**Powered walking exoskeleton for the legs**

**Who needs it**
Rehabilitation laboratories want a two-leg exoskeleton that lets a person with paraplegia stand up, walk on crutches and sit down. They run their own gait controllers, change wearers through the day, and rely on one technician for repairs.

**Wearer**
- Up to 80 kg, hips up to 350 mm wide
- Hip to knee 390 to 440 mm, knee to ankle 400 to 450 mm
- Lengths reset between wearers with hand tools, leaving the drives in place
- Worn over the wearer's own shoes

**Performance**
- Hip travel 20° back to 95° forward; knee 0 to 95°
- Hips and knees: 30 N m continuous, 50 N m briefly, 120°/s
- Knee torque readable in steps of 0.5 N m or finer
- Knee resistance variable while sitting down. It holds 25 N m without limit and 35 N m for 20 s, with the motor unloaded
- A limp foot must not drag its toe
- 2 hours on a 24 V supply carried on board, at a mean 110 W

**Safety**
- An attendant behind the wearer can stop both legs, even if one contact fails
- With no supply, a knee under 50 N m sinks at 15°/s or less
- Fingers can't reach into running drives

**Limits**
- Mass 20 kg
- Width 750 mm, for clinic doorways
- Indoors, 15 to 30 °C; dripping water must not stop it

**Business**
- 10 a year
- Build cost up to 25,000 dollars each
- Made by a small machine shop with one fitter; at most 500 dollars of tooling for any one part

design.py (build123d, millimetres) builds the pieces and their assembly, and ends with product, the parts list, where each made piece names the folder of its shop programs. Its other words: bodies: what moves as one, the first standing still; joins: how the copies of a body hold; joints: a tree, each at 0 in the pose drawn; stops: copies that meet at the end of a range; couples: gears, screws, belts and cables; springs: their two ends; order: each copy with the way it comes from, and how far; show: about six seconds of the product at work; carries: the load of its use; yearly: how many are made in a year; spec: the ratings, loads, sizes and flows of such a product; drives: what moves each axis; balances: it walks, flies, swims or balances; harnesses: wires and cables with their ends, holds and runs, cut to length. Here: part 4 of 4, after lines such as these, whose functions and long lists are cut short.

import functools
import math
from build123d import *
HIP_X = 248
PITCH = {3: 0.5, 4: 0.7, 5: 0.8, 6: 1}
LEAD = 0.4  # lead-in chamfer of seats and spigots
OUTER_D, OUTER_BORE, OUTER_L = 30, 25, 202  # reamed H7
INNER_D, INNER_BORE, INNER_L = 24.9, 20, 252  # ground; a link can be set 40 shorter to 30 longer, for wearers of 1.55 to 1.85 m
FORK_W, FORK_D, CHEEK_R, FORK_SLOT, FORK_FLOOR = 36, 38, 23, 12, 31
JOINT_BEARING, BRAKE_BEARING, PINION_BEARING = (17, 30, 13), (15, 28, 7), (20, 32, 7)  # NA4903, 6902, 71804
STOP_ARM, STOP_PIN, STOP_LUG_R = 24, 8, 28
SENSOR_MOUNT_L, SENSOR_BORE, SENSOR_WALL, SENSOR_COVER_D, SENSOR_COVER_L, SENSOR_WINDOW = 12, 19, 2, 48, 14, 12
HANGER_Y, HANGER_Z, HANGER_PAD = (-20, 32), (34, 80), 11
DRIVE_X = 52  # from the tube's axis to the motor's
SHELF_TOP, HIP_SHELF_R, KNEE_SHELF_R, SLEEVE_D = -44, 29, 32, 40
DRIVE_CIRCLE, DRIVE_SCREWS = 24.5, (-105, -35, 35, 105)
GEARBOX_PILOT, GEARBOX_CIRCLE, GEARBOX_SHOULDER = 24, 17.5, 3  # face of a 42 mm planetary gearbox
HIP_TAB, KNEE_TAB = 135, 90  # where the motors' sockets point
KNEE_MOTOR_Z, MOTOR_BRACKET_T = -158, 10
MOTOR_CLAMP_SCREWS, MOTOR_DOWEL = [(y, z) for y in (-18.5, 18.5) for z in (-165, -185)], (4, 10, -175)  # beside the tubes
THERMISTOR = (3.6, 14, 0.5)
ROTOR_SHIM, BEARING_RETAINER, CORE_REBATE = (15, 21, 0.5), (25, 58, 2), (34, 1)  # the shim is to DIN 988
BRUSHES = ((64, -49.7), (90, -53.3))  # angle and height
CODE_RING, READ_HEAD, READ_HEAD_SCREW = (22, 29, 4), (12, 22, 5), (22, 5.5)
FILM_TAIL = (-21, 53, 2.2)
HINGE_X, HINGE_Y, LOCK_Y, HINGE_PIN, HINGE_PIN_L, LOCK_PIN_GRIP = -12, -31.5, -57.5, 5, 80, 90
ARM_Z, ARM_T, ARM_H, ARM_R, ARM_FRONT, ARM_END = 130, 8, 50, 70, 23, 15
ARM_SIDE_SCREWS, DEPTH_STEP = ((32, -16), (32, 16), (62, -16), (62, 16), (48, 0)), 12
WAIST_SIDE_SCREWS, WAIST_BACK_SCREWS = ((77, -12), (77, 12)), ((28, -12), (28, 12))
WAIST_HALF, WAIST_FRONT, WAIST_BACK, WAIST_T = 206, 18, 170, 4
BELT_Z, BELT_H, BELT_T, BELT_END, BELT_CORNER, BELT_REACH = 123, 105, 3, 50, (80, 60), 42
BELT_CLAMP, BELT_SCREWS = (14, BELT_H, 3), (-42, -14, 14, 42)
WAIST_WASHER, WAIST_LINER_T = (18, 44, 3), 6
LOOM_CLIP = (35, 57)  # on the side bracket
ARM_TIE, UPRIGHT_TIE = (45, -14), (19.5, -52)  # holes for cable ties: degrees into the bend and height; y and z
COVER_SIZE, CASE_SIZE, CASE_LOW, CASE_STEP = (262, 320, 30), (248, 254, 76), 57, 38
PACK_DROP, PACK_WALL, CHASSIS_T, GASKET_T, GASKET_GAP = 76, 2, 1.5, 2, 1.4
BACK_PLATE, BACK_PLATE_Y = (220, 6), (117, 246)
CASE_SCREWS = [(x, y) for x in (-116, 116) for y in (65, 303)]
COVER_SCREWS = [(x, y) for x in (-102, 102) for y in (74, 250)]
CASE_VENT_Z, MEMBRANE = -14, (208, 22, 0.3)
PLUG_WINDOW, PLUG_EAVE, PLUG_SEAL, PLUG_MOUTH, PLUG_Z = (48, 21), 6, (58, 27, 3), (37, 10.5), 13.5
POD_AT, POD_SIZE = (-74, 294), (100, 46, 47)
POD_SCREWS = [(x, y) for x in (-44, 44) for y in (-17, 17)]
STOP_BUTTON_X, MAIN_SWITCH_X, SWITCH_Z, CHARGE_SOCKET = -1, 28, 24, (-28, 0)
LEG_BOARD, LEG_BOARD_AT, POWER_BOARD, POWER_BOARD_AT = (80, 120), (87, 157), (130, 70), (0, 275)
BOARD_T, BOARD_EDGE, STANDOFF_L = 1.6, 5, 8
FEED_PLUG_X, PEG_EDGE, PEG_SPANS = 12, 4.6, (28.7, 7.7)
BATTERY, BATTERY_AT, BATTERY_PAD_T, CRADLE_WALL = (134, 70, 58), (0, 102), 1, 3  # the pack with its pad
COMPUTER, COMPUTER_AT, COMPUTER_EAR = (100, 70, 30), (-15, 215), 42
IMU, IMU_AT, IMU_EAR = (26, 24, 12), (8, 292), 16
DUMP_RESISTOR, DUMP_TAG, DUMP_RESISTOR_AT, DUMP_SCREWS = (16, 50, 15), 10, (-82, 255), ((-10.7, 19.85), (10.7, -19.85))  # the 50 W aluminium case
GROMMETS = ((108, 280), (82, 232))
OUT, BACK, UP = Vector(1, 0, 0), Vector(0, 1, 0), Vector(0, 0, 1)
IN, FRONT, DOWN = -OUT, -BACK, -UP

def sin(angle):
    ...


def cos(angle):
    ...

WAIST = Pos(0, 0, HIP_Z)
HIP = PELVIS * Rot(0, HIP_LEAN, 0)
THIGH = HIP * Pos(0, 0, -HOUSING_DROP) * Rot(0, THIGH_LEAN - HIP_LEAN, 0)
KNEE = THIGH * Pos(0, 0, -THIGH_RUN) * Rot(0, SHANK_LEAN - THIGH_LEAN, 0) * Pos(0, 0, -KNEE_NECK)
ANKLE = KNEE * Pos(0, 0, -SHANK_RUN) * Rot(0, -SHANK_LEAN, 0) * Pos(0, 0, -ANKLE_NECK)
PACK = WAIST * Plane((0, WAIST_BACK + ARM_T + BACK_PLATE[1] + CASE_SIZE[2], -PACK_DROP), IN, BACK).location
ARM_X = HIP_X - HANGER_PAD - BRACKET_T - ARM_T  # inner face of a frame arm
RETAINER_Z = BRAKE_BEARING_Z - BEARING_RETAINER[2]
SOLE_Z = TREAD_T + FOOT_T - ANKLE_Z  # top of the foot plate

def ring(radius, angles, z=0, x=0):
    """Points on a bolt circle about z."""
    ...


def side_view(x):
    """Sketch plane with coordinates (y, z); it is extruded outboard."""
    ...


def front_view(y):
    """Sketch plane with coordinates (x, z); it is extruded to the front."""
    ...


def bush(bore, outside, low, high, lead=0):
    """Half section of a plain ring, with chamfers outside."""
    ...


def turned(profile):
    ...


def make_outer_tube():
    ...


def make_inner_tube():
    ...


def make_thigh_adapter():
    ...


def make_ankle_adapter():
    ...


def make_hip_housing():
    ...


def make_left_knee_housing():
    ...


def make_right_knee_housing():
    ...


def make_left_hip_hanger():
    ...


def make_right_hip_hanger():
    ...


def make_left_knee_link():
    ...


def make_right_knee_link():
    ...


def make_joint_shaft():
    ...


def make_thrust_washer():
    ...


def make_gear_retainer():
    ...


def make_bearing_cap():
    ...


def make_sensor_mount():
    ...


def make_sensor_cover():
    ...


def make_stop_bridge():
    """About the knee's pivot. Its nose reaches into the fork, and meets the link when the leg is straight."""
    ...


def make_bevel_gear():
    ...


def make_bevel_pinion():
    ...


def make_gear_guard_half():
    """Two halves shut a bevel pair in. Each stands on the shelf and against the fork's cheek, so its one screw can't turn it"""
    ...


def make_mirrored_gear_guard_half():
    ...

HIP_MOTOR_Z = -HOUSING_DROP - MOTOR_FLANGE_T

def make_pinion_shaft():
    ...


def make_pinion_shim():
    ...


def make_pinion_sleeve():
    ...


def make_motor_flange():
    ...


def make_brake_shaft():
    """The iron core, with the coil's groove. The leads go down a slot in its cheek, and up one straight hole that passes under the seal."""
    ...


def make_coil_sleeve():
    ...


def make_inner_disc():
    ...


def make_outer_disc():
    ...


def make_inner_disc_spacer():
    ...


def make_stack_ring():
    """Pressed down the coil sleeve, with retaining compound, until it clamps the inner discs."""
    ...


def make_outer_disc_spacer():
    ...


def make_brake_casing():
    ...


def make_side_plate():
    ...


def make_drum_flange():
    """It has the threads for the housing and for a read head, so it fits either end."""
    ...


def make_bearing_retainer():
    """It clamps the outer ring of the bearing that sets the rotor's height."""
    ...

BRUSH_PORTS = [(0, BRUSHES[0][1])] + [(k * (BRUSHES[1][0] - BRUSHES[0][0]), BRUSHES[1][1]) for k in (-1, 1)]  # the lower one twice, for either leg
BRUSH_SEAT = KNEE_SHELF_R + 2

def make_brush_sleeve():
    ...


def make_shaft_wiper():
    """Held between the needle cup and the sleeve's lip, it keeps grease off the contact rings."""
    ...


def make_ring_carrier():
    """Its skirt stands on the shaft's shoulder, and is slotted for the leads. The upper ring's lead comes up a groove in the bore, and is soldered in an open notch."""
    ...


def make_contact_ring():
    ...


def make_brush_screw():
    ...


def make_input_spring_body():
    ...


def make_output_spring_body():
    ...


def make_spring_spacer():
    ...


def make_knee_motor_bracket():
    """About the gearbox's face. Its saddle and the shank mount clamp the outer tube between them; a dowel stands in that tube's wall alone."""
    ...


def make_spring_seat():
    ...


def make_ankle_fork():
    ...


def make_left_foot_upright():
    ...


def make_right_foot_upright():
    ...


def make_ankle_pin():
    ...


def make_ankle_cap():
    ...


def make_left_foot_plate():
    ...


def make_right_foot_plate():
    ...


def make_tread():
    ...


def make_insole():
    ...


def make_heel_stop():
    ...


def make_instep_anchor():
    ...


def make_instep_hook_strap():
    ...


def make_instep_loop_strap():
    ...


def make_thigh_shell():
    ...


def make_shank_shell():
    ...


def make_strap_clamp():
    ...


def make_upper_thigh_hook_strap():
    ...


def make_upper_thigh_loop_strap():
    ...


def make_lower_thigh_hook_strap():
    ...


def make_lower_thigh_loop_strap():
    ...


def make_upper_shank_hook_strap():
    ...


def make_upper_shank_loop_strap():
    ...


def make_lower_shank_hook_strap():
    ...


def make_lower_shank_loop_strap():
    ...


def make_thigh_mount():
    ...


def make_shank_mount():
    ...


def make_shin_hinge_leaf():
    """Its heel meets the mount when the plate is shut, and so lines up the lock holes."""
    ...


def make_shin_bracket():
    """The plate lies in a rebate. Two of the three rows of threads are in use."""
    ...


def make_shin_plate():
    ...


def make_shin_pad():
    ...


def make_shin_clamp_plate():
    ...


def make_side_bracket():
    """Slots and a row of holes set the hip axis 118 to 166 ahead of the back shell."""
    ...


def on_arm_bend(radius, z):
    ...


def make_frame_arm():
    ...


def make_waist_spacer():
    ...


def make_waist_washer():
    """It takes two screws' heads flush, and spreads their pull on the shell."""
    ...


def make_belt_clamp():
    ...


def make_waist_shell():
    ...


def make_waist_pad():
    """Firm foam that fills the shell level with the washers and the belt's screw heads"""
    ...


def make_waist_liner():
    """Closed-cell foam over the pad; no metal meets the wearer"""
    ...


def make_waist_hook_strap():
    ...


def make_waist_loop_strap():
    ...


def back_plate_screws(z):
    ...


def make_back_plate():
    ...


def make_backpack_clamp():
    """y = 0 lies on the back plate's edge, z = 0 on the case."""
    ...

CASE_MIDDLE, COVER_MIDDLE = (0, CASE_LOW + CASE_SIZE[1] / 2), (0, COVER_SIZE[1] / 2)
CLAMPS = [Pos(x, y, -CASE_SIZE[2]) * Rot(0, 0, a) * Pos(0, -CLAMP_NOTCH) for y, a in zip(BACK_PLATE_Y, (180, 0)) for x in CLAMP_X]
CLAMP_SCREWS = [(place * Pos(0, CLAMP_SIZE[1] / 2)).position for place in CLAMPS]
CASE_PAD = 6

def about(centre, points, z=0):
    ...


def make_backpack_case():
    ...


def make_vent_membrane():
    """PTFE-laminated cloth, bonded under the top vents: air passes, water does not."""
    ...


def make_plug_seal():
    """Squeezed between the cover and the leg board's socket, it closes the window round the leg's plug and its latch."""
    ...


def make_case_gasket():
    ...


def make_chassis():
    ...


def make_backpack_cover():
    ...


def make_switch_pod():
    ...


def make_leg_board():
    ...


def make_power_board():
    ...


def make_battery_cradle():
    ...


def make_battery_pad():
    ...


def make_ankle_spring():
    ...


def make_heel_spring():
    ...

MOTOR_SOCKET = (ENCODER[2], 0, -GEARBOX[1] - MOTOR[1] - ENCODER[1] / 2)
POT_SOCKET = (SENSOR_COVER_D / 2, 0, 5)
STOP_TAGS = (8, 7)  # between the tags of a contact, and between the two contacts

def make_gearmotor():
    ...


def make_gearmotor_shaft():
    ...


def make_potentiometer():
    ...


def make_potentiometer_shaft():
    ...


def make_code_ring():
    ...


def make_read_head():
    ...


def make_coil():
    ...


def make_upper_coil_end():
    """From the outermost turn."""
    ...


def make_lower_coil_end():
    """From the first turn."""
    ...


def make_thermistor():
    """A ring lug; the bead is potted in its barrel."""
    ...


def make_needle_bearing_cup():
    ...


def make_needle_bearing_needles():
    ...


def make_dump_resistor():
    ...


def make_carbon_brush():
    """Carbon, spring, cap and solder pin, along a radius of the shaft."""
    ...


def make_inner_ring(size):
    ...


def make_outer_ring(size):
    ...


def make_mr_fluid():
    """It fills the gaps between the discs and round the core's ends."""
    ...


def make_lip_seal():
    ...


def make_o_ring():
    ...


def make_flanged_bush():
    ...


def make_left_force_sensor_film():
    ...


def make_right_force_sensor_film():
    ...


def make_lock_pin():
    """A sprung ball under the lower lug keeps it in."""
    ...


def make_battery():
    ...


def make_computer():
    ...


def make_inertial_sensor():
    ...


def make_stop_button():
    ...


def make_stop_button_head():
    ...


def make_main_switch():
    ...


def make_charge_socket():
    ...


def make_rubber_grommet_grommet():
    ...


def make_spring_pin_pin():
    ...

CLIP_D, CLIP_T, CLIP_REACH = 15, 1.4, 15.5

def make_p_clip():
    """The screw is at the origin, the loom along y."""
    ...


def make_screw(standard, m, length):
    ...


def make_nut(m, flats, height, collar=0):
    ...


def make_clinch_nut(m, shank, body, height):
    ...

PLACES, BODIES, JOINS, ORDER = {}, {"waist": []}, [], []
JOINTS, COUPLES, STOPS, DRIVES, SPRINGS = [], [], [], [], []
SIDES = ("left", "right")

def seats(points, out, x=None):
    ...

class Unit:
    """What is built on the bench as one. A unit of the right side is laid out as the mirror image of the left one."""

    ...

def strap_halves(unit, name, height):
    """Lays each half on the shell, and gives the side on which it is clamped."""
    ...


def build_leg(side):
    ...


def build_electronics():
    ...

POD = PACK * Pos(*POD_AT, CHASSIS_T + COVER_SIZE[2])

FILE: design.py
def build_cover():
    top = POD_SIZE[1] / 2
    lid = Unit("rear cover", POD, "waist")
    pod = lid.put("Switch pod")
    lid.put("Insert M4", seats(POD_SCREWS, DOWN), DOWN, 12, joins={pod: "press"})  # set in with heat
    button = Plane((STOP_BUTTON_X, top, SWITCH_Z), OUT, BACK).location
    lid.step([lid.place("Stop button", button), lid.place("Stop button head", button, "stop button")], BACK, 30)
    lid.put("Stop button nut", button * Pos(0, 0, -7), path=[lid.way(FRONT * 21), lid.way(DOWN * 40)])
    JOINTS.append({"name": "stop button", "type": "slide", "on": "waist", "moves": "stop button", "at": lid.point(STOP_BUTTON_X, top, SWITCH_Z), "axis": lid.way(FRONT), "range": [0, 3]})
    lid.put("Main switch", Plane((MAIN_SWITCH_X, top, SWITCH_Z), OUT, BACK).location, FRONT, 19)
    lid.put("Panel nut M6", Plane((MAIN_SWITCH_X, top, SWITCH_Z), OUT, BACK).location, BACK, 18)
    lid.put("Charge socket", Pos(*CHARGE_SOCKET, POD_SIZE[2]), UP, 16)
    lid.put("Socket nut M8", Pos(*CHARGE_SOCKET, POD_SIZE[2] - 5.5), DOWN, 45)
    lid.at(PACK)
    cover = lid.put("Backpack cover", Pos(0, 0, CHASSIS_T), DOWN, 10)
    for way in (IN, OUT):
        lid.put("Plug seal", seats([(way.X * (PACK_WALL - COVER_SIZE[0] / 2), LEG_BOARD_AT[1], CHASSIS_T + PLUG_Z)], way, BACK), DOWN, 30, joins={cover: "glue"})
    lid.screws("Button screw M4x8", about(POD_AT, POD_SCREWS, CHASSIS_T + COVER_SIZE[2] - PACK_WALL), DOWN)
    return lid


def build_exoskeleton():
    robot = Unit("", PACK, "waist")
    robot.put("Back plate", Pos(0, 0, -CASE_SIZE[2] - BACK_PLATE[1]))
    halves = [Unit("", WAIST, "waist", side) for side in SIDES]
    for half in halves:
        half.steps = robot.steps
        half.put("Frame arm", Pos(0, 0, ARM_Z), FRONT, 20, even="z")
    robot.screws("Countersunk screw M5x14", back_plate_screws(-CASE_SIZE[2]), UP)

    case = Unit("case", PACK, "waist")
    box = case.put("Backpack case")
    case.put("Insert M4", seats(CASE_SCREWS, UP), UP, 12, joins={box: "press"})  # set in with heat
    case.put("Vent membrane", Pos(0, 0, CASE_VENT_Z) * front_view(CASE_LOW + CASE_SIZE[1] - PACK_WALL).location, UP, 30, joins={box: "glue"})
    case.put("Case gasket", Pos(*CASE_MIDDLE, -GASKET_T), UP, 10, joins={box: "glue"})
    robot.fit(case, UP, 20)
    robot.put("Backpack clamp", CLAMPS[:3], FRONT, 15, even="x")
    robot.put("Backpack clamp", CLAMPS[3:], BACK, 15, even="x")
    robot.screws("Button screw M5x16", [p + UP * CASE_PAD for p in CLAMP_SCREWS], UP)
    robot.fit(build_electronics(), UP, 70)
    robot.screws("Button screw M4x8", about((0, 0), CASE_SCREWS, CHASSIS_T), UP)
    robot.fit(build_cover(), UP, 45)
    robot.screws("Button screw M4x35", about((0, 0), COVER_SCREWS, CHASSIS_T + COVER_SIZE[2]), UP)

    corset = Unit("waist brace", WAIST, "waist")
    shell = corset.put("Waist shell")
    middle = Vector(0, (WAIST_FRONT + BELT_END) / 2, BELT_Z)
    for way in strap_halves(corset, "Waist", BELT_Z):
        corset.put("Belt clamp", seats([middle + way * (WAIST_HALF + BELT_T)], way, BACK), way, 10)
        corset.screws("Flanged screw M4x10", [middle + way * (WAIST_HALF - WAIST_T) + UP * z for z in BELT_SCREWS], -way)
    robot.at(WAIST)
    robot.fit(corset, FRONT, 160)
    for half in halves:
        half.put("Waist washer", Pos(WAIST_BACK_SCREWS[0][0], 0, ARM_Z) * front_view(WAIST_BACK - WAIST_T).location, FRONT, 10)
        half.screws("Countersunk screw M5x14", [(x, WAIST_BACK - WAIST_T - WAIST_WASHER[2], ARM_Z + z) for x, z in WAIST_BACK_SCREWS], FRONT)
        half.put("Waist spacer", Pos(0, WAIST_SIDE_SCREWS[0][0], ARM_Z) * side_view(WAIST_HALF).location, UP, 90)
        half.put("Waist washer", seats([(WAIST_HALF - WAIST_T, WAIST_SIDE_SCREWS[0][0], ARM_Z)], IN, BACK), IN, 10)
        half.screws("Countersunk screw M5x30", [(WAIST_HALF - WAIST_T - WAIST_WASHER[2], y, ARM_Z + z) for y, z in WAIST_SIDE_SCREWS], IN)
    pad = robot.put("Waist pad", None, FRONT, 160, joins={shell: "glue"})
    robot.put("Waist liner", None, FRONT, 160, joins={pad: "glue"})
    for half in halves:
        half.fit(build_leg(half.side), OUT, 60)
        half.screws("Flanged screw M5x14", [(HIP_X - HANGER_PAD, y, ARM_Z + z) for y, z in ARM_SIDE_SCREWS], OUT)
    ORDER.extend(robot.steps)


build_exoskeleton()


# ================================================================ wiring
LEG_PINS = ["HIP_A", "GND", "+3V3S", "HIP_ENC_A", "HIP_ANGLE", "HEEL", "+3V3S", "SPRING_IN", "KNEE_ENC_A", "GND", "BRAKE+", "KNEE_A",
            "HIP_B", "GND", "BRAKE_TEMP", "HIP_ENC_B", "KNEE_ANGLE", "TOE", "+3V3S", "SPRING_OUT", "KNEE_ENC_B", "GND", "BRAKE", "KNEE_B"]
FEED_PINS = ["VM", "VM", "+24V", "CANH", "HOLD", "GND", "GND", "GND", "CANL", "RUN_B"]
BUS_PINS, DUMP_PINS = ["AUX", "GND", "CANH", "CANL"], ["GND", "DUMP"]
POD_PINS = ["SWITCH", "LOGIC", "LOGIC", "LOGIC", "CHARGE", "GND", "RUN_A", None, "RUN_B"]  # only grounded pins stand beside the two stop lines
POWER_PLUGS = {"J1": (52, 18), "J2": (-FEED_PLUG_X, -24.6), "J3": (FEED_PLUG_X, -24.6), "J4": (55.8, -17.5), "J5": (58.7, -3), "J6": (-48, 16), "J7": (-57, -3)}
CORES, SENSOR_CABLES = ("orange", "black", "white", "green", "yellow", "violet"), {3: 3.5, 4: 3.8, 6: 4.3}
COLOURS = {"GND": "black", "LOGIC": "red", "RUN_A": "violet", "RUN_B": "white", "HOLD": "grey", "VM": "red", "CANH": "yellow", "CANL": "green"}

# Rails: BAT+ is the pack, 24 V (29.4 V full). VM is BAT+ behind a 15 A fuse, a soft start and the stop relay; it feeds four H-bridges, each limited to 10 A.
# A chopper lays VM on the dump resistor above 31 V (dump lead).
# LOGIC is BAT+ behind a 3 A fuse and the main switch; through the stop button's two contacts (switch leads) it gives RUN_A and RUN_B.
# +24V is BAT+ behind a 7.5 A fuse and a transistor. LOGIC turns it on, and either leg's HOLD keeps it on until the wearer sits. AUX, behind 1 A, feeds computer and inertial sensor.
# Each leg board feeds its brake from +24V through a 2 A fuse, and makes 5 V (1 A), its own 3.3 V (0.3 A) and +3V3S for the sensors (0.15 A, short-proof).
# Without RUN_A the stop relay and the soft start's transistors open. Without RUN_B the bridges turn off. The brakes stay under control, and the controllers
# refuse to start again unless both channels have dropped. Without RUN_B, or without its controller, each motor is shorted by a relay:
# its 0.35 ohm damp the joint with 230 N m s/rad, so that with no supply at all a knee under 49 N m sinks at 12 degrees a second.
# A leg's loom joins its board to the hip and knee motors (a DRV8245 bridge each), the brake's brushes (a low-side switch), the motor encoders and the
# spring's two read heads (timer inputs), and the two potentiometers, the brake's thermistor and the insole's two zones (analogue inputs).
# A brake may draw 0.85 A without end (7 W, 28 N m at the knee, the drum 19 K warm), and 1.5 A for 20 s. From 43 C on the drum it is held to 0.85 A, with a warning.
# A motor may draw its rated 6 A without end; the controllers hold each leg to a mean of 7.6 A from the pack, and both to 12 A, over several seconds.
# The motors' Micro-Fit contacts are the AWG18 kind, for 8.5 A, and sit at the ends of the board's plug.
# The screens end at GND in the board's plug; their drain wires aren't drawn


def leg_loom(side):
    leg, n = Unit("loom", WAIST, "waist", side), SIDES.index(side) + 1
    ends, holds, runs = {"board": {"board": f"Leg board-{n}", "ref": "J1"}}, {}, []

    def end(name, copy, by, at, out, **words):
        ends[name] = {"on": copy, "by": by, "at": leg.point(*at), "out": leg.way(out), **{k: leg.way(v) if k == "row" else v for k, v in words.items()}}

    def tie(name, copy, at, along=DOWN):
        holds[name] = {"tie": copy, "at": leg.point(*at), "along": leg.way(along)}

    def run(*via, cover="braid"):
        runs.append({"via": [leg.point(*v) if isinstance(v, tuple) else v for v in via], "cover": cover})

    def joint_plugs(joint, k, motor_z, tab):
        way = Vector(cos(tab), sin(tab))
        end(f"{joint} motor", f"Gearmotor-{k}", "Micro-Fit 2x4", way * MOTOR_SOCKET[0] + (DRIVE_X, 0, motor_z + MOTOR_SOCKET[2]), way, row=UP.cross(way))
        end(f"{joint} pot", f"Potentiometer-{k}", "JST PH 3", (-FORK_W / 2 - SENSOR_MOUNT_L - POT_SOCKET[2], POT_SOCKET[0], 0), BACK, row=UP)

    tie("arm", f"Frame arm-{n}", on_arm_bend(ARM_R + ARM_T / 2, ARM_Z - ARM_H / 2 - 8), Vector(sin(ARM_TIE[0]), -cos(ARM_TIE[0])))
    holds["clip"] = {"by": f"Loom clip-{n}", "at": leg.point(ARM_X + ARM_T - CLIP_D / 2 - CLIP_T, LOOM_CLIP[0] + CLIP_REACH, LOOM_CLIP[1]), "along": leg.way(DOWN)}
    run("board", 165, (178, 235, 85), "arm", 133, (225, 100, 94), "clip")  # drawn at the deepest setting; the others bring the clip nearer
    leg.at(THIGH)
    tie("hip", f"Outer tube-{2 * n}", (0, OUTER_D / 2 + 7.6, -62))
    tie("thigh", f"Outer tube-{2 * n}", (0, OUTER_D / 2 + 7.3, -112))
    run("hip", 50, "thigh")
    leg.at(HIP)
    joint_plugs("hip", 2 * n - 1, HIP_MOTOR_Z, HIP_TAB)
    run("clip", 275, (-12, 90, 10), (-5, 90, -60), "hip")
    run("hip", 222, (-5, 40, -150), (-12, 66, -120), (-32, 54, -20), "hip pot", cover="sleeve")
    run("thigh", 66, (4, 38, -200), "hip motor")
    leg.at(KNEE)
    joint_plugs("knee", 2 * n, KNEE_MOTOR_Z, KNEE_TAB)
    tie("knee", f"Outer tube-{2 * n - 1}", (0, OUTER_D / 2 + 6, -85))
    tie("shank", f"Outer tube-{2 * n - 1}", (0, OUTER_D / 2 + 6, -232), Vector(0, -0.2, -1))
    tie("ankle", f"Inner tube-{2 * n - 1}", (0, INNER_D / 2 + 2.5, -325))
    run("thigh", 376, (0, 50, 200), (0, 78, 140), (0, 56, 50), (0, 36, -45), "knee")  # one long bow bends with the knee, and has slack for the longest thigh
    run("knee", 149, (0, 35, -140), (0, 35, -190), "shank", 132, (0, 56, -275), "ankle")  # this bow has slack for the longest shank
    for name, at, along, length in (("brake pair", (40, 62, -98), (0.8, 0, 0.6), 80), ("knee sensors", (4, 45, -121), (0, 0.8, -0.6), 46)):
        ends[name] = {"by": "strip", "body": leg.named("shank"), "at": leg.point(*at), "along": leg.way(along)}
        run("knee", length, name, cover="sleeve")
    run("knee sensors", 162, (-8, 62, -105), (-32, 46, -18), "knee pot", cover="sleeve")
    run("shank", 132, (25, 57, -295), "knee motor")
    for k, (angle, z) in enumerate(BRUSHES):
        way = Vector(cos(angle), sin(angle))
        end(f"brush {k + 1}", f"Carbon brush-{2 * n - 1 + k}", "solder", way * (BRUSH_SEAT + 7) + (DRIVE_X, 0, z), way)
        run("brake pair", (82, 67)[k], f"brush {k + 1}", cover="sleeve")
    for k, (name, z) in enumerate((("spring out", RETAINER_Z - READ_HEAD[2] / 2), ("spring in", KNEE_MOTOR_Z + MOTOR_BRACKET_T + READ_HEAD[2] / 2))):
        end(name, f"Read head-{2 * n - 1 + k}", "JST SH 3", (DRIVE_X - READ_HEAD_SCREW[0], READ_HEAD[1] / 2, z), BACK, row=OUT, keyed="the colour of its sleeve")
        run("knee sensors", (84, 92)[k], (18, 58, (z - 130) / 2), name, cover=("sleeve", "grey sleeve")[k])
    x, y, z = ring(DRIVE_CIRCLE, DRIVE_SCREWS, RETAINER_Z, DRIVE_X)[-1]
    end("thermistor", f"Brake thermistor-{n}", "lead", (x, y + THERMISTOR[1], z - THERMISTOR[0] / 2), BACK, row=OUT, pitch=1.2)
    run("knee sensors", 72, (25, 60, -120), "thermistor", cover="sleeve")
    leg.at(ANKLE)
    tie("heel", f"{side.capitalize()} foot upright-1", (0, 31.2, -48), Vector(0, sin(20), -cos(20)))
    end("insole", f"{side.capitalize()} force sensor film-1", "JST SH 3", (*FILM_TAIL[:2], SOLE_Z + FILM_TAIL[2]), OUT, row=BACK)
    run("ankle", 178, (0, 34, 70), (0, 42, 0), "heel", 62, "insole", cover="sleeve")

    def sensor_cable(to, *cores):
        """cores: the pin at the board and the pin at the sensor, for supply, ground and each signal."""
        return {"kind": f"{len(cores)}x0.08 screened robot cable", "d": SENSOR_CABLES[len(cores)], "from": "board", "to": to,
                "cores": [[LEG_PINS[a - 1], str(a), str(b), colour, 0.05] for (a, b), colour in zip(cores, CORES)]}

    brake = {"kind": "2x0.25 robot cable", "d": 4.2, "from": "board", "to": "brake pair", "cores": [["BRAKE+", "11", "1", "red", 1.5], ["BRAKE", "23", "2", "blue", 1.5]]}
    wires = [[net, f"brake pair.{k}", f"brush {k}.1", f"AWG24 flex {colour}", amps] for net, _, k, colour, amps in brake["cores"]]
    for core, (to, net, pins) in enumerate((("knee pot", "KNEE_ANGLE", (1, 3, 2)), ("spring in", "SPRING_IN", (1, 2, 3)), ("spring out", "SPRING_OUT", (1, 2, 3))), 3):
        wires += [[name, f"knee sensors.{k}", f"{to}.{pin}", f"AWG28 flex {CORES[k - 1]}", 0.02] for name, k, pin in zip(("+3V3S", "GND", net), (1, 2, core), pins)]
    wires += [[net, f"knee sensors.{k}", f"thermistor.{pin}", f"AWG28 flex {CORES[k - 1]}", 0.01] for net, k, pin in (("BRAKE_TEMP", 6, 1), ("GND", 2, 2))]
    motors = [{"kind": "2x0.75 robot cable", "d": 5.6, "from": "board", "to": to,
               "cores": [[LEG_PINS[a - 1], str(a), "1", "brown", 6], [LEG_PINS[b - 1], str(b), "5", "grey", 6]]} for to, a, b in (("hip motor", 1, 13), ("knee motor", 12, 24))]
    cables = [sensor_cable("hip motor", (3, 3), (2, 7), (4, 4), (16, 8)), sensor_cable("knee motor", (7, 3), (10, 7), (9, 4), (21, 8)),
              sensor_cable("hip pot", (3, 1), (2, 3), (5, 2)), sensor_cable("knee sensors", (19, 1), (22, 2), (17, 3), (8, 4), (20, 5), (15, 6)),
              sensor_cable("insole", (6, 1), (14, 2), (18, 3)), brake, *motors]
    return {"name": leg.name.capitalize(), "ends": ends, "holds": holds, "runs": runs, "wires": wires, "cables": cables}


def backpack_leads():
    pack, fitted = Unit("", PACK, "waist"), f"Button screw M3x6-{len(PLACES['Button screw M3x6'])}"

    def lead(name, plug, far_end, via, wires, **holds):
        return {"name": name, "after": fitted, "ends": {"board": {"board": "Power board-1", "ref": plug}, "unit": far_end},
                "holds": {k: {"by": "tape", "on": "Chassis-1", "at": pack.point(*at), "along": pack.way(FRONT)} for k, at in holds.items()},
                "runs": [{"via": ["board", *[pack.point(*v) if isinstance(v, tuple) else v for v in via], "unit"], "cover": "twisted"}],
                "wires": [[net, f"board.{pin}", f"unit.{pin}", f"{size} {COLOURS.get(net, 'red')}", amps] for pin, (net, size, amps) in enumerate(wires, 1)]}

    def socket(copy, by, at, size):
        return {"on": copy, "by": by, "at": pack.point(at[0] + size[0] / 2, at[1] + 4, -size[2] / 2 - 1), "out": pack.way(OUT), "row": pack.way(BACK)}

    feed = [(net, "AWG24 silicone", 0.05) if net in ("CANH", "CANL", "HOLD", "RUN_B") else (net, "AWG18 silicone", 4.6) for net in FEED_PINS]
    bus = [(net, "AWG24 silicone", 0.4) for net in BUS_PINS]
    (bx, by), (gx, gy) = GROMMETS
    battery = {"on": "Battery-1", "by": "lead", "at": pack.point(45, BATTERY_AT[1] + BATTERY[1] / 2, -18), "out": pack.way(BACK), "row": pack.way(OUT), "pitch": 3.5}
    return [*[lead(f"{side.capitalize()} feed", f"J{k + 2}", {"board": f"Leg board-{k + 1}", "ref": "J2"}, [95], feed) for k, side in enumerate(SIDES)],
            lead("Battery lead", "J1", battery, [140, (bx - 8, by + 5, 17), (bx, by, 1), (bx - 3, by - 20, -18), "pad", 100], [(net, "AWG16 silicone", 12) for net in ("GND", "BAT+")], pad=(100, 205, -3.5)),
            lead("Computer lead", "J4", socket("Computer-1", "JST XH 4", COMPUTER_AT, COMPUTER), [100, (gx - 2, gy + 12, 16), (gx - 2, gy, 1), (gx - 15, gy - 8, -16)], bus),
            lead("Inertial sensor lead", "J5", socket("Inertial sensor-1", "JST PH 4", IMU_AT, IMU), [150, (gx + 5, gy + 20, 16), (gx + 2, gy, 1), (gx - 5, gy + 20, -16)], bus)]


def dump_lead():
    pack, (x, y), reach = Unit("", PACK, "waist"), DUMP_RESISTOR_AT, DUMP_RESISTOR[1] / 2 + DUMP_TAG - 2
    ends = {net: {"on": "Dump resistor-1", "by": "solder", "at": pack.point(x, y + k * reach, CHASSIS_T + DUMP_RESISTOR[2] / 2 + 1), "out": pack.way(UP)} for net, k in zip(DUMP_PINS, (-1, 1))}
    return {"name": "Dump lead", "after": f"Button screw M3x6-{len(PLACES['Button screw M3x6'])}", "ends": {"board": {"board": "Power board-1", "ref": "J7"}, **ends},
            "runs": [["board", length, net] for net, length in zip(DUMP_PINS, (80, 42))],
            "wires": [[net, f"board.{k}", f"{net}.1", f"AWG22 silicone {COLOURS.get(net, 'red')}", 1.5] for k, net in enumerate(DUMP_PINS, 1)]}


def switch_leads():
    """The leads lie in loops in the pod, so that they are plugged in with the cover held off."""
    pod, top = Unit("", POD, "waist"), POD_SIZE[1] / 2
    users = {"switch": ("Main switch-1", (MAIN_SWITCH_X - 2.1, top - 18, SWITCH_Z), FRONT, 4.2), "charge": ("Charge socket-1", (*CHARGE_SOCKET, POD_SIZE[2] - 13), DOWN, 4),
             **{f"stop {name}": ("Stop button-1", (STOP_BUTTON_X, top - 23, SWITCH_Z + k * STOP_TAGS[1]), FRONT, STOP_TAGS[0]) for name, k in (("a", -0.5), ("b", 0.5))}}
    ends = {name: {"on": copy, "by": "solder", "at": pod.point(*at), "out": pod.way(out), "row": pod.way(OUT), "pitch": pitch} for name, (copy, at, out, pitch) in users.items()}
    pins = ["switch.1", "switch.2", "stop a.1", "stop b.1", "charge.1", "charge.2", "stop a.2", None, "stop b.2"]
    loops = {"switch": (140, (36, 10, 8), (38, 4, 36), (32, -14, 34)), "charge": (150, (16, 12, 6), (-26, 14, 4), (-38, 0, 10)),
             "stop a": (140, (0, 6, 2), (-24, 0, 0), (-20, -14, 12)), "stop b": (140, (15, -8, 12), (14, 6, 38), (-14, -8, 39))}
    return {"name": "Switch leads", "after": "Socket nut M8-1", "ends": {"board": {"board": "Power board-1", "ref": "J6"}, **ends},
            "runs": [["board", length, *[pod.point(*p) for p in points], name] for name, (length, *points) in loops.items()],
            "wires": [[net, f"board.{k}", pin, f"AWG22 silicone {COLOURS.get(net, 'blue')}", 2.8] for k, (net, pin) in enumerate(zip(POD_PINS, pins), 1) if net]}


HARNESSES = [*backpack_leads(), dump_lead(), switch_leads(), *map(leg_loom, SIDES)]


def copies(name, piece):
    return [place * piece for place in PLACES[name]]


if __name__ == "__main__":
    assembly = Compound(children=[
        *copies("Back plate", make_back_plate()),  # Back plate
        *copies("Frame arm", make_frame_arm()),  # Frame arm
        *copies("Backpack case", make_backpack_case()),  # Backpack case
        *copies("Insert M4", turned(bush(4, 5, -8, 0))),  # Insert M4
        *copies("Case gasket", make_case_gasket()),  # Case gasket
        *copies("Backpack clamp", make_backpack_clamp()),  # Backpack clamp
        *copies("Chassis", make_chassis()),  # Chassis
        *copies("Standoff M3x8", turned(bush(3, 4.2, 0, STANDOFF_L))),  # Standoff M3x8
        *copies("Clinch nut M4", make_clinch_nut(4, 5.4, 7.9, 2)),  # Clinch nut M4
        *copies("Clinch nut M3", make_clinch_nut(3, 4.2, 6.3, 1.5)),  # Clinch nut M3
        *copies("Dump resistor", make_dump_resistor()),  # Dump resistor
        *copies("Grommet", make_rubber_grommet_grommet()),  # Grommet
        *copies("Battery pad", make_battery_pad()),  # Battery pad
        *copies("Battery", make_battery()),  # Battery
        *copies("Battery cradle", make_battery_cradle()),  # Battery cradle
        *copies("Computer", make_computer()),  # Computer
        *copies("Inertial sensor", make_inertial_sensor()),  # Inertial sensor
        *copies("Leg board", make_leg_board()),  # Leg board
        *copies("Power board", make_power_board()),  # Power board
        *copies("Switch pod", make_switch_pod()),  # Switch pod
        *copies("Stop button", make_stop_button()),  # Stop button
        *copies("Stop button head", make_stop_button_head()),  # Stop button head
        *copies("Stop button nut", turned(bush(16, 20, 0, 4))),  # Stop button nut
        *copies("Main switch", make_main_switch()),  # Main switch
        *copies("Panel nut M6", make_nut(6, 8, 1.6)),  # Panel nut M6
        *copies("Charge socket", make_charge_socket()),  # Charge socket
        *copies("Socket nut M8", make_nut(8, 11, 2.5)),  # Socket nut M8
        *copies("Backpack cover", make_backpack_cover()),  # Backpack cover
        *copies("Plug seal", make_plug_seal()),  # Plug seal
        *copies("Vent membrane", make_vent_membrane()),  # Vent membrane
        *copies("Waist shell", make_waist_shell()),  # Waist shell
        *copies("Waist hook strap", make_waist_hook_strap()),  # Waist hook strap
        *copies("Belt clamp", make_belt_clamp()),  # Belt clamp
        *copies("Waist loop strap", make_waist_loop_strap()),  # Waist loop strap
        *copies("Waist spacer", make_waist_spacer()),  # Waist spacer
        *copies("Waist washer", make_waist_washer()),  # Waist washer
        *copies("Waist pad", make_waist_pad()),  # Waist pad
        *copies("Waist liner", make_waist_liner()),  # Waist liner
        *copies("Pinion sleeve", make_pinion_sleeve()),  # Pinion sleeve
        *copies("Pinion bearing inner ring", make_inner_ring(PINION_BEARING)),  # Pinion bearing inner ring
        *copies("Pinion bearing outer ring", make_outer_ring(PINION_BEARING)),  # Pinion bearing outer ring
        *copies("Pinion shaft", make_pinion_shaft()),  # Pinion shaft
        *copies("Pinion shim", make_pinion_shim()),  # Pinion shim
        *copies("Bevel pinion", make_bevel_pinion()),  # Bevel pinion
        *copies("Large washer M5", turned(bush(5.3, 15, 0, 1))),  # Large washer M5
        *copies("Gearmotor", make_gearmotor()),  # Gearmotor
        *copies("Gearmotor shaft", make_gearmotor_shaft()),  # Gearmotor shaft
        *copies("Motor flange", make_motor_flange()),  # Motor flange
        *copies("Hip housing", make_hip_housing()),  # Hip housing
        *copies("Stop pin", turned(bush(0, STOP_PIN, 0, FORK_W - 1, 0.8))),  # Stop pin
        *copies("Left hip hanger", make_left_hip_hanger()),  # Left hip hanger
        *copies("Joint shaft", make_joint_shaft()),  # Joint shaft
        *copies("Thrust washer", make_thrust_washer()),  # Thrust washer
        *copies("Joint bearing inner ring", make_inner_ring(JOINT_BEARING)),  # Joint bearing inner ring
        *copies("Joint bearing outer ring", make_outer_ring(JOINT_BEARING)),  # Joint bearing outer ring
        *copies("Bearing cap", make_bearing_cap()),  # Bearing cap
        *copies("Bevel gear", make_bevel_gear()),  # Bevel gear
        *copies("Gear retainer", make_gear_retainer()),  # Gear retainer
        *copies("Gear guard half", make_gear_guard_half()),  # Gear guard half
        *copies("Mirrored gear guard half", make_mirrored_gear_guard_half()),  # Mirrored gear guard half
        *copies("Sensor mount", make_sensor_mount()),  # Sensor mount

        *copies("Potentiometer", make_potentiometer()),  # Potentiometer
        *copies("Potentiometer shaft", make_potentiometer_shaft()),  # Potentiometer shaft
        *copies("Panel nut M8", make_nut(8, 11, 2.5)),  # Panel nut M8
        *copies("Sensor cover", make_sensor_cover()),  # Sensor cover
        *copies("Side bracket", make_side_bracket()),  # Side bracket
        *copies("Loom clip", make_p_clip()),  # Loom clip
        *copies("Brake shaft", make_brake_shaft()),  # Brake shaft
        *copies("Brake coil", make_coil()),  # Brake coil
        *copies("Coil sleeve", make_coil_sleeve()),  # Coil sleeve
        *copies("Side plate", make_side_plate()),  # Side plate
        *copies("Lip seal", make_lip_seal()),  # Lip seal
        *copies("O-ring", make_o_ring()),  # O-ring
        *copies("Ring carrier", make_ring_carrier()),  # Ring carrier
        *copies("Contact ring", make_contact_ring()),  # Contact ring
        *copies("Output spring body", make_output_spring_body()),  # Output spring body
        *copies("Input spring body", make_input_spring_body()),  # Input spring body
        *copies("Spring spacer", make_spring_spacer()),  # Spring spacer
        *copies("Rim dowel", make_spring_pin_pin()),  # Rim dowel
        *copies("Brake casing", make_brake_casing()),  # Brake casing
        *copies("Drum flange", make_drum_flange()),  # Drum flange
        *copies("Brake bearing inner ring", make_inner_ring(BRAKE_BEARING)),  # Brake bearing inner ring
        *copies("Brake bearing outer ring", make_outer_ring(BRAKE_BEARING)),  # Brake bearing outer ring
        *copies("Outer disc spacer", make_outer_disc_spacer()),  # Outer disc spacer
        *copies("Inner disc", make_inner_disc()),  # Inner disc
        *copies("Inner disc spacer", make_inner_disc_spacer()),  # Inner disc spacer
        *copies("Outer disc", make_outer_disc()),  # Outer disc
        *copies("Stack ring", make_stack_ring()),  # Stack ring
        *copies("Shaft wiper", make_shaft_wiper()),  # Shaft wiper
        *copies("MR fluid", make_mr_fluid()),  # MR fluid
        *copies("Upper coil end", make_upper_coil_end()),  # Upper coil end
        *copies("Lower coil end", make_lower_coil_end()),  # Lower coil end
        *copies("Rotor shim", turned(bush(*ROTOR_SHIM[:2], 0, ROTOR_SHIM[2]))),  # Rotor shim
        *copies("Bearing retainer", make_bearing_retainer()),  # Bearing retainer
        *copies("Brake thermistor", make_thermistor()),  # Brake thermistor
        *copies("Brush sleeve", make_brush_sleeve()),  # Brush sleeve
        *copies("Needle bearing cup", make_needle_bearing_cup()),  # Needle bearing cup
        *copies("Needle bearing needles", make_needle_bearing_needles()),  # Needle bearing needles
        *copies("Read head", make_read_head()),  # Read head
        *copies("Code ring", make_code_ring()),  # Code ring
        *copies("Knee motor bracket", make_knee_motor_bracket()),  # Knee motor bracket
        *copies("Bracket dowel", turned(bush(0, MOTOR_DOWEL[0], 0, MOTOR_DOWEL[1], LEAD))),  # Bracket dowel
        *copies("Stop bridge", make_stop_bridge()),  # Stop bridge
        *copies("Left knee housing", make_left_knee_housing()),  # Left knee housing
        *copies("Left knee link", make_left_knee_link()),  # Left knee link
        *copies("Brush screw", make_brush_screw()),  # Brush screw
        *copies("Carbon brush", make_carbon_brush()),  # Carbon brush
        *copies("Outer tube", make_outer_tube()),  # Outer tube
        *copies("Lock nut M4", make_nut(4, 7, 3.2, 1.8)),  # Lock nut M4
        *copies("Inner tube", make_inner_tube()),  # Inner tube
        *copies("Shank mount", make_shank_mount()),  # Shank mount
        *copies("Left foot upright", make_left_foot_upright()),  # Left foot upright
        *copies("Left foot plate", make_left_foot_plate()),  # Left foot plate
        *copies("Tread", make_tread()),  # Tread
        *copies("Left force sensor film", make_left_force_sensor_film()),  # Left force sensor film
        *copies("Insole", make_insole()),  # Insole
        *copies("Heel stop", make_heel_stop()),  # Heel stop
        *copies("Instep anchor", make_instep_anchor()),  # Instep anchor
        *copies("Instep hook strap", make_instep_hook_strap()),  # Instep hook strap
        *copies("Instep loop strap", make_instep_loop_strap()),  # Instep loop strap
        *copies("Ankle fork", make_ankle_fork()),  # Ankle fork
        *copies("Ankle bush", make_flanged_bush()),  # Ankle bush
        *copies("Spring seat", make_spring_seat()),  # Spring seat
        *copies("Ankle spring", make_ankle_spring()),  # Ankle spring
        *copies("Heel spring", make_heel_spring()),  # Heel spring
        *copies("Ankle pin", make_ankle_pin()),  # Ankle pin
        *copies("Ankle cap", make_ankle_cap()),  # Ankle cap
        *copies("Shin hinge leaf", make_shin_hinge_leaf()),  # Shin hinge leaf
        *copies("Shin bracket", make_shin_bracket()),  # Shin bracket
        *copies("Shin plate", make_shin_plate()),  # Shin plate
        *copies("Shin pad", make_shin_pad()),  # Shin pad
        *copies("Shin clamp plate", make_shin_clamp_plate()),  # Shin clamp plate
        *copies("Thigh adapter", make_thigh_adapter()),  # Thigh adapter
        *copies("Thigh mount", make_thigh_mount()),  # Thigh mount
        *copies("Thigh shell", make_thigh_shell()),  # Thigh shell
        *copies("Upper thigh hook strap", make_upper_thigh_hook_strap()),  # Upper thigh hook strap
        *copies("Strap clamp", make_strap_clamp()),  # Strap clamp
        *copies("Upper thigh loop strap", make_upper_thigh_loop_strap()),  # Upper thigh loop strap
        *copies("Lower thigh hook strap", make_lower_thigh_hook_strap()),  # Lower thigh hook strap
        *copies("Lower thigh loop strap", make_lower_thigh_loop_strap()),  # Lower thigh loop strap
        *copies("Ankle adapter", make_ankle_adapter()),  # Ankle adapter
        *copies("Shin hinge pin", turned(bush(0, HINGE_PIN, 0, HINGE_PIN_L, 0.5))),  # Shin hinge pin
        *copies("Lock pin", make_lock_pin()),  # Lock pin
        *copies("Shank shell", make_shank_shell()),  # Shank shell
        *copies("Upper shank hook strap", make_upper_shank_hook_strap()),  # Upper shank hook strap
        *copies("Upper shank loop strap", make_upper_shank_loop_strap()),  # Upper shank loop strap
        *copies("Lower shank hook strap", make_lower_shank_hook_strap()),  # Lower shank hook strap
        *copies("Lower shank loop strap", make_lower_shank_loop_strap()),  # Lower shank loop strap
        *copies("Right hip hanger", make_right_hip_hanger()),  # Right hip hanger
        *copies("Right knee housing", make_right_knee_housing()),  # Right knee housing
        *copies("Right knee link", make_right_knee_link()),  # Right knee link
        *copies("Right foot upright", make_right_foot_upright()),  # Right foot upright
        *copies("Right foot plate", make_right_foot_plate()),  # Right foot plate
        *copies("Right force sensor film", make_right_force_sensor_film()),  # Right force sensor film
        *copies("Button screw M3x12", make_screw("ISO7380", 3, 12)),  # Button screw M3x12
        *copies("Button screw M3x6", make_screw("ISO7380", 3, 6)),  # Button screw M3x6
        *copies("Button screw M3x8", make_screw("ISO7380", 3, 8)),  # Button screw M3x8
        *copies("Button screw M4x12", make_screw("ISO7380", 4, 12)),  # Button screw M4x12
        *copies("Button screw M4x16", make_screw("ISO7380", 4, 16)),  # Button screw M4x16
        *copies("Button screw M4x20", make_screw("ISO7380", 4, 20)),  # Button screw M4x20
        *copies("Button screw M4x35", make_screw("ISO7380", 4, 35)),  # Button screw M4x35
        *copies("Button screw M4x40", make_screw("ISO7380", 4, 40)),  # Button screw M4x40
        *copies("Button screw M4x45", make_screw("ISO7380", 4, 45)),  # Button screw M4x45
        *copies("Button screw M4x8", make_screw("ISO7380", 4, 8)),  # Button screw M4x8
        *copies("Button screw M5x10", make_screw("ISO7380", 5, 10)),  # Button screw M5x10
        *copies("Button screw M5x12", make_screw("ISO7380", 5, 12)),  # Button screw M5x12
        *copies("Button screw M5x16", make_screw("ISO7380", 5, 16)),  # Button screw M5x16
        *copies("Button screw M5x8", make_screw("ISO7380", 5, 8)),  # Button screw M5x8
        *copies("Button screw M6x20", make_screw("ISO7380", 6, 20)),  # Button screw M6x20
        *copies("Cap screw M3x12", make_screw("ISO4762", 3, 12)),  # Cap screw M3x12
        *copies("Cap screw M3x30", make_screw("ISO4762", 3, 30)),  # Cap screw M3x30
        *copies("Cap screw M4x12", make_screw("ISO4762", 4, 12)),  # Cap screw M4x12
        *copies("Cap screw M4x18", make_screw("ISO4762", 4, 18)),  # Cap screw M4x18
        *copies("Cap screw M4x20", make_screw("ISO4762", 4, 20)),  # Cap screw M4x20
        *copies("Cap screw M4x50", make_screw("ISO4762", 4, 50)),  # Cap screw M4x50
        *copies("Countersunk screw M4x12", make_screw("ISO10642", 4, 12)),  # Countersunk screw M4x12
        *copies("Countersunk screw M4x20", make_screw("ISO10642", 4, 20)),  # Countersunk screw M4x20
        *copies("Countersunk screw M5x14", make_screw("ISO10642", 5, 14)),  # Countersunk screw M5x14
        *copies("Countersunk screw M5x30", make_screw("ISO10642", 5, 30)),  # Countersunk screw M5x30
        *copies("Fill screw M4x4", make_screw("ISO4026", 4, 4)),  # Fill screw M4x4
        *copies("Flanged screw M4x10", make_screw("ISO7380-2", 4, 10)),  # Flanged screw M4x10
        *copies("Flanged screw M4x12", make_screw("ISO7380-2", 4, 12)),  # Flanged screw M4x12
        *copies("Flanged screw M5x14", make_screw("ISO7380-2", 5, 14)),  # Flanged screw M5x14
        *copies("Self-locking screw M3x8", make_screw("ISO7380-2", 3, 8)),  # Self-locking screw M3x8
        *copies("Set screw M3x6", make_screw("ISO4026", 3, 6)),  # Set screw M3x6
        *copies("Set screw M4x4", make_screw("ISO4026", 4, 4)),  # Set screw M4x4
    ])


def made(material, finish, *names, **words):
    return {name: {"folder": name.lower().replace(" ", "_"), "material": material, "finish": finish, **words} for name in names}


def bought(name, material, finish, grams, **words):
    return {"bought": name, "material": material, "finish": finish, "grams": grams, **words}


def thread(male, d, pitch, start, end):
    return {"male": male, "d": d, "pitch": pitch, "from": list(start), "to": list(end)}


GEARMOTOR = "planetary gear motor 42 mm, brushed 24 V 150 W with suppression capacitors, 150:1, 47 rpm, 19 N m (32 peak), 500-count encoder"
POTENTIOMETER = "conductive plastic potentiometer 22 mm, 10k linear, 340 degrees, D shaft 6, M8"
ANGLE_SENSOR = "absolute magnetic ring encoder, bore 22, 14 bit, PWM output, 3.3 V, JST SH socket"
NEEDLE_BEARING = "needle roller bearing NA4903, 17 x 30 x 13, greased"
DRAWN_CUP = "drawn cup needle bearing HK1512, 15 x 21 x 12"
ANGULAR_BEARING = "angular contact ball bearing 71804, 20 x 32 x 7, 40 degrees"
COIL_WIRE = "enamelled copper wire 0.35, coil of 570 turns, 9.6 ohm, potted"
STOP_BUTTON = "emergency stop button 16 mm, short body, 27 mm head, twist release, 2 NC with positive opening"
SCREW_STANDARDS = {"Cap": "ISO4762", "Button": "ISO7380", "Countersunk": "ISO10642", "Set": "ISO4026", "Fill": "ISO4026"}
CLEAR_ANODISED, HARD_ANODISED = "aluminium", "#7d766c hard anodised aluminium"
GREEN, YELLOW = "#0fa314 anodised aluminium", "#d6bd12 anodised aluminium"

product = {
    "name": "Lower limb walking exoskeleton",
    "yearly": 10,
    "pieces": {
        **made("aluminium 6061-T6", CLEAR_ANODISED, "Outer tube", "Inner tube", "Thigh mount", "Bearing cap", "Pinion sleeve", "Spring spacer",
               "Knee motor bracket", "Ankle cap", "Waist spacer", "Waist washer", "Coil sleeve", "Stack ring", "Heel stop", "Instep anchor"),
        **made("aluminium 7075-T6", CLEAR_ANODISED, "Thigh adapter", "Ankle adapter", "Hip housing", "Left knee housing", "Right knee housing", "Motor flange",
               "Ankle fork", "Left foot plate", "Right foot plate", "Side bracket", "Stop bridge", "Bearing retainer"),
        **made("aluminium 7075-T6", HARD_ANODISED, "Left hip hanger", "Right hip hanger", "Left knee link", "Right knee link", "Left foot upright", "Right foot upright"),
        **made("aluminium 6061-T6", "#77797c anodised aluminium", "Sensor mount", "Sensor cover"),
        **made("aluminium 6061-T6", GREEN, "Drum flange", "Shank mount", "Shin bracket", "Frame arm", "Back plate"),
        **made("aluminium 6061-T6", YELLOW, "Brake casing", "Shin hinge leaf", "Backpack clamp"),
        **made("aluminium 6061-T6", CLEAR_ANODISED, "Brush sleeve",
               threads=[thread(False, 5, 0.8, *ring(12, [a], z), *ring(SLEEVE_D / 2, [a], z)) for a, z in BRUSH_PORTS]),
        **made("aluminium 6061-T6", "#6a6a6a paint", "Shin plate"),
        **made("aluminium 5052-H32", "#383838 paint", "Shin clamp plate", "Chassis"),
        **made("alloy steel 42CrMo4", "blackened steel", "Joint shaft", "Pinion shaft", "Ankle pin"),
        **made("alloy steel 42CrMo4", "#c9ccd0 zinc flake", "Input spring body", "Output spring body"),
        **made("case-hardening steel 16MnCr5", "steel", "Bevel gear", "Bevel pinion"),
        **made("stainless steel 303", "stainless steel", "Gear retainer", "Spring seat"),
        **made("phosphor bronze", "bronze", "Thrust washer"),
        **made("stainless steel 304", "stainless steel", "Pinion shim", "Inner disc spacer", "Outer disc spacer"),
        **made("steel C45", "nickel steel", "Brake shaft"),
        **made("mild steel S235", "blackened steel", "Side plate"),
        **made("electrical steel M400-50A", "steel", "Inner disc", "Outer disc"),
        **made("spring steel", "phosphated steel", "Ankle spring", "Heel spring"),
        **made("copper", "silver", "Contact ring"),
        **made("phenolic laminate", "brown plastic", "Ring carrier"),
        **made("acetal (POM)", "black plastic", "Brush screw", threads=[thread(True, 5, 0.8, (0, 0, 12.5), (0, 0, 23))]),
        **made("aluminium 6061-T6", "#101010 anodised aluminium", "Strap clamp"),
        **made("mild steel S235", "#101010 paint", "Belt clamp"),
        **made("rubber NBR", "black rubber", "Tread", "Battery pad", "Shaft wiper"),
        **made("foam", "#e8eff2 foam", "Insole"),
        **made("foam", "white foam", "Waist pad", "Waist liner"),
        **made("foam", "#555555 foam", "Shin pad", "Plug seal"),
        **made("foam", "#1a1a9c foam", "Case gasket"),
        **made("fabric", "#050505 fabric", *[name for name in PLACES if name.endswith(" strap")]),
        **made("fabric", "#1a1a9c fabric", "Vent membrane"),
        **made("ABS", "white plastic", "Waist shell"),
        **made("PA12", "white plastic", "Thigh shell", "Shank shell"),
        **made("PA12", "#383838 plastic", "Switch pod", "Battery cradle"),
        **made("PETG", "#383838 plastic", "Backpack case", "Backpack cover"),
        **made("resin", "clear", "Gear guard half", "Mirrored gear guard half"),  # a tough grade
        **made("FR4", "green", "Leg board", "Power board"),
        "Gearmotor": bought(GEARMOTOR, "steel", "#080808 paint", 935,
                            threads=[thread(False, 4, 0.7, p, (*p[:2], -10)) for p in ring(GEARBOX_CIRCLE, range(45, 360, 90))]),
        "Gearmotor shaft": bought(GEARMOTOR, "steel C45", "steel", 35),
        "Potentiometer": bought(POTENTIOMETER, "PBT-GF30", "grey plastic", 14, threads=[thread(True, 8, 0.75, (0, 0, -0.5), (0, 0, -5.5))]),
        "Potentiometer shaft": bought(POTENTIOMETER, "stainless steel 303", "stainless steel", 4),
        "Panel nut M8": bought("panel nut M8 x 0.75, 11 across flats", "brass", "nickel", 1.2, threads=[thread(False, 8, 0.75, (0, 0, 0), (0, 0, 2.5))]),
        "Socket nut M8": bought("panel nut M8 x 1, 11 across flats", "brass", "nickel", 1.2, threads=[thread(False, 8, 1, (0, 0, 0), (0, 0, 2.5))]),
        "Code ring": bought(ANGLE_SENSOR, "ferrite", "black plastic", 5),
        "Read head": bought(ANGLE_SENSOR, "PBT-GF30", "dark grey plastic", 3),
        "Brake coil": bought(COIL_WIRE, "copper", "copper", 46),  # only the wire is bought; it is wound on the shaft in the shop
        "MR fluid": bought("magnetorheological fluid, 40% iron in silicone oil, 8 ml", "silicone oil", "dark grey", 28),
        **{f"{which} coil end": bought("hook-up wire AWG26, PTFE, 50 long", "copper", "white plastic", 0.1, flexible=True) for which in ("Upper", "Lower")},
        "Brake thermistor": bought("NTC thermistor 10k in an M4 ring lug, with leads", "brass", "tin", 1.2),
        "Needle bearing cup": bought(DRAWN_CUP, "case-hardened sheet steel", "steel", 6.05),
        "Needle bearing needles": bought(DRAWN_CUP, "bearing steel 100Cr6", "steel", 4.95),
        "Rotor shim": bought("shim ring 15 x 21 x 0.5, steel, DIN 988", "steel", "steel", 0.67),
        "Carbon brush": bought("silver graphite carbon brush 2.5 x 11, with spring, cap and solder pin, 2 A", "carbon", "dark grey", 0.4),
        "Joint bearing inner ring": bought(NEEDLE_BEARING, "bearing steel 100Cr6", "steel", 12),
        "Joint bearing outer ring": bought(NEEDLE_BEARING, "bearing steel 100Cr6", "steel", 25),
        "Pinion bearing inner ring": bought(ANGULAR_BEARING, "bearing steel 100Cr6", "steel", 6),
        "Pinion bearing outer ring": bought(ANGULAR_BEARING, "bearing steel 100Cr6", "steel", 12),
        "Brake bearing inner ring": {"bought": "BEARING 6902"},
        "Brake bearing outer ring": {"bought": "BEARING 6902"},
        "Lip seal": bought("rotary shaft seal 17 x 25 x 4, type A, FKM", "rubber FKM", "black rubber", 3),
        "O-ring": {"bought": "ORING 58x1.5"},
        "Ankle bush": bought("flanged plain bush 14 x 16 x 8, flange 22, plastic", "filled pa6 with solid lubricant", "dark grey plastic", 0.8),
        "Stop pin": {"bought": "ISO2338 8x35"},
        "Bracket dowel": {"bought": "ISO2338 4x10"},
        "Shin hinge pin": {"bought": "ISO2338 5x80"},
        "Rim dowel": bought("slotted spring pin ISO 8752 3 x 20, heavy duty, 6.32 kN", "spring steel", "oiled spring steel", 0.662, flexible=True),
        "Large washer M5": bought("large or penny washer ISO7093 M5, 15 x 1, zinc steel", "mild steel S235", "zinc steel", 1.2),
        **{f"{side.capitalize()} force sensor film": bought(f"force-sensing resistor insole film, {side}, heel and toe zones, self-adhesive, JST SH socket",
                                                            "PET", "dark grey plastic", 18, flexible=True) for side in SIDES},
        "Lock pin": bought(f"detent pin 5 x {LOCK_PIN_GRIP} with ring, hardened stainless, 24 kN double shear", "stainless steel 17-4PH", "stainless steel", 19),
        "Battery": bought("lithium-ion battery pack 24 V 10 Ah (7S3P 18650), with protection board, balancing and thermistor, 30 A", "PVC", "blue plastic", 1150),
        "Dump resistor": bought("wirewound power resistor 10 ohm 50 W, aluminium case", "aluminium", "gold anodised aluminium", 30),
        "Computer": bought("fanless embedded computer 9 to 36 V, 8 W, CAN, Bluetooth and Wi-Fi", "aluminium", "dark grey paint", 220),
        "Inertial sensor": bought("inertial sensor (IMU) 9 to 36 V, 0.5 W, CAN", "aluminium", "orange paint", 15),
        "Stop button": bought(STOP_BUTTON, "pa6", "black plastic", 8, threads=[thread(True, 16, 1, (0, 0, -10), (0, 0, -0.5))]),
        "Stop button head": bought(STOP_BUTTON, "pa6", "red plastic", 6),
        "Stop button nut": bought("fixing ring M16 x 1", "pa6", "grey plastic", 1.5, threads=[thread(False, 16, 1, (0, 0, 0), (0, 0, 4))]),
        "Main switch": bought("miniature toggle switch SPDT, 4 A 30 V DC (NKK M2012), M6 bush, red lever", "pa6", "red plastic", 4.5, threads=[thread(True, 6, 0.75, (0, 0, -3), (0, 0, 5))]),
        "Panel nut M6": bought("panel nut M6 x 0.75, 8 across flats", "brass", "nickel", 0.4, threads=[thread(False, 6, 0.75, (0, 0, 0), (0, 0, 1.6))]),
        "Charge socket": {"bought": "JACK 5.5x2.1"},  # for a charger of 29.4 V, 2 A
        "Grommet": bought("rubber grommet for a 16 mm hole, 16 x 12, 1.5 mm panel", "rubber", "black rubber", 1.38, flexible=True),
        "Loom clip": bought("nylon P-clip 15 mm, 12 wide, M5, black", "pa6", "black plastic", 1.6, flexible=True),
        "Lock nut M4": {"bought": "ISO10511 M4"},
        "Insert M4": {"bought": "INSERT M4x8"},
        "Clinch nut M3": {"bought": "CLINCH M3"},
        "Clinch nut M4": {"bought": "CLINCH M4"},
        "Standoff M3x8": {"bought": "STANDOFF M3x8"},
        **{f"Flanged screw M{m}x{length}": bought(f"flanged button head socket screw M{m} x {length}, ISO 7380-2, 10.9", "alloy steel 42CrMo4", "steel", grams,
                                                  threads=[thread(True, m, PITCH[m], (0, 0, 0), (0, 0, -length))]) for m, length, grams in ((4, 10, 1.6), (4, 12, 1.8), (5, 14, 3.3))},
        "Self-locking screw M3x8": bought("flanged button head socket screw M3 x 8, ISO 7380-2, 10.9, with nylon locking patch", "alloy steel 42CrMo4", "steel", 0.7,
                                          threads=[thread(True, 3, PITCH[3], (0, 0, 0), (0, 0, -8))]),
        **{name: {"bought": f"{standard} {name.split()[2]}"} for head, standard in SCREW_STANDARDS.items() for name in PLACES if name.startswith(f"{head} screw")},
    },
    "bodies": BODIES,
    "joins": JOINS,  # press fits that are drawn at nominal size grip by their tolerances (shafts k5, pins m6, keyseats P9)
    "joints": JOINTS,
    "stops": STOPS,
    "couples": COUPLES,
    "springs": SPRINGS,
    "drives": DRIVES,
    "balances": True,  # it walks, but it is the wearer who keeps the balance, on crutches
    "harnesses": HARNESSES,
    "order": ORDER,
    "carries": [{"on": ["Left foot plate-1", "Right foot plate-1"], "newtons": 800}],
    "show": [
        {"move": {"left hip": 35, "left knee": 60, "left ankle": 5, "right hip": -5, "right knee": 5, "right ankle": 8}, "seconds": 0.8},
        {"move": {"left hip": 25, "left knee": 3, "left ankle": 0, "right hip": -18, "right knee": 10, "right ankle": 12}, "seconds": 0.7},
        {"move": {"left hip": -5, "left knee": 5, "left ankle": 8, "right hip": 35, "right knee": 60, "right ankle": -5}, "seconds": 0.8},
        {"move": {"left hip": -18, "left knee": 10, "left ankle": 12, "right hip": 25, "right knee": 3, "right ankle": 0}, "seconds": 0.7},
        {"move": {"left hip": 80, "left knee": 90, "left ankle": -5, "right hip": 0, "right knee": 0, "right ankle": 0}, "seconds": 1.2},
        {"move": {"left hip": 0, "left knee": 0, "left ankle": 0, "right hip": 80, "right knee": 90, "right ankle": 8}, "seconds": 1.2},
        {"move": {"right hip": 0, "right knee": 0, "right ankle": 0}, "seconds": 1},
    ],
    "spec": {"grams": 20000, "volts": 24, "watts": 110, "run_hours": 2},
}
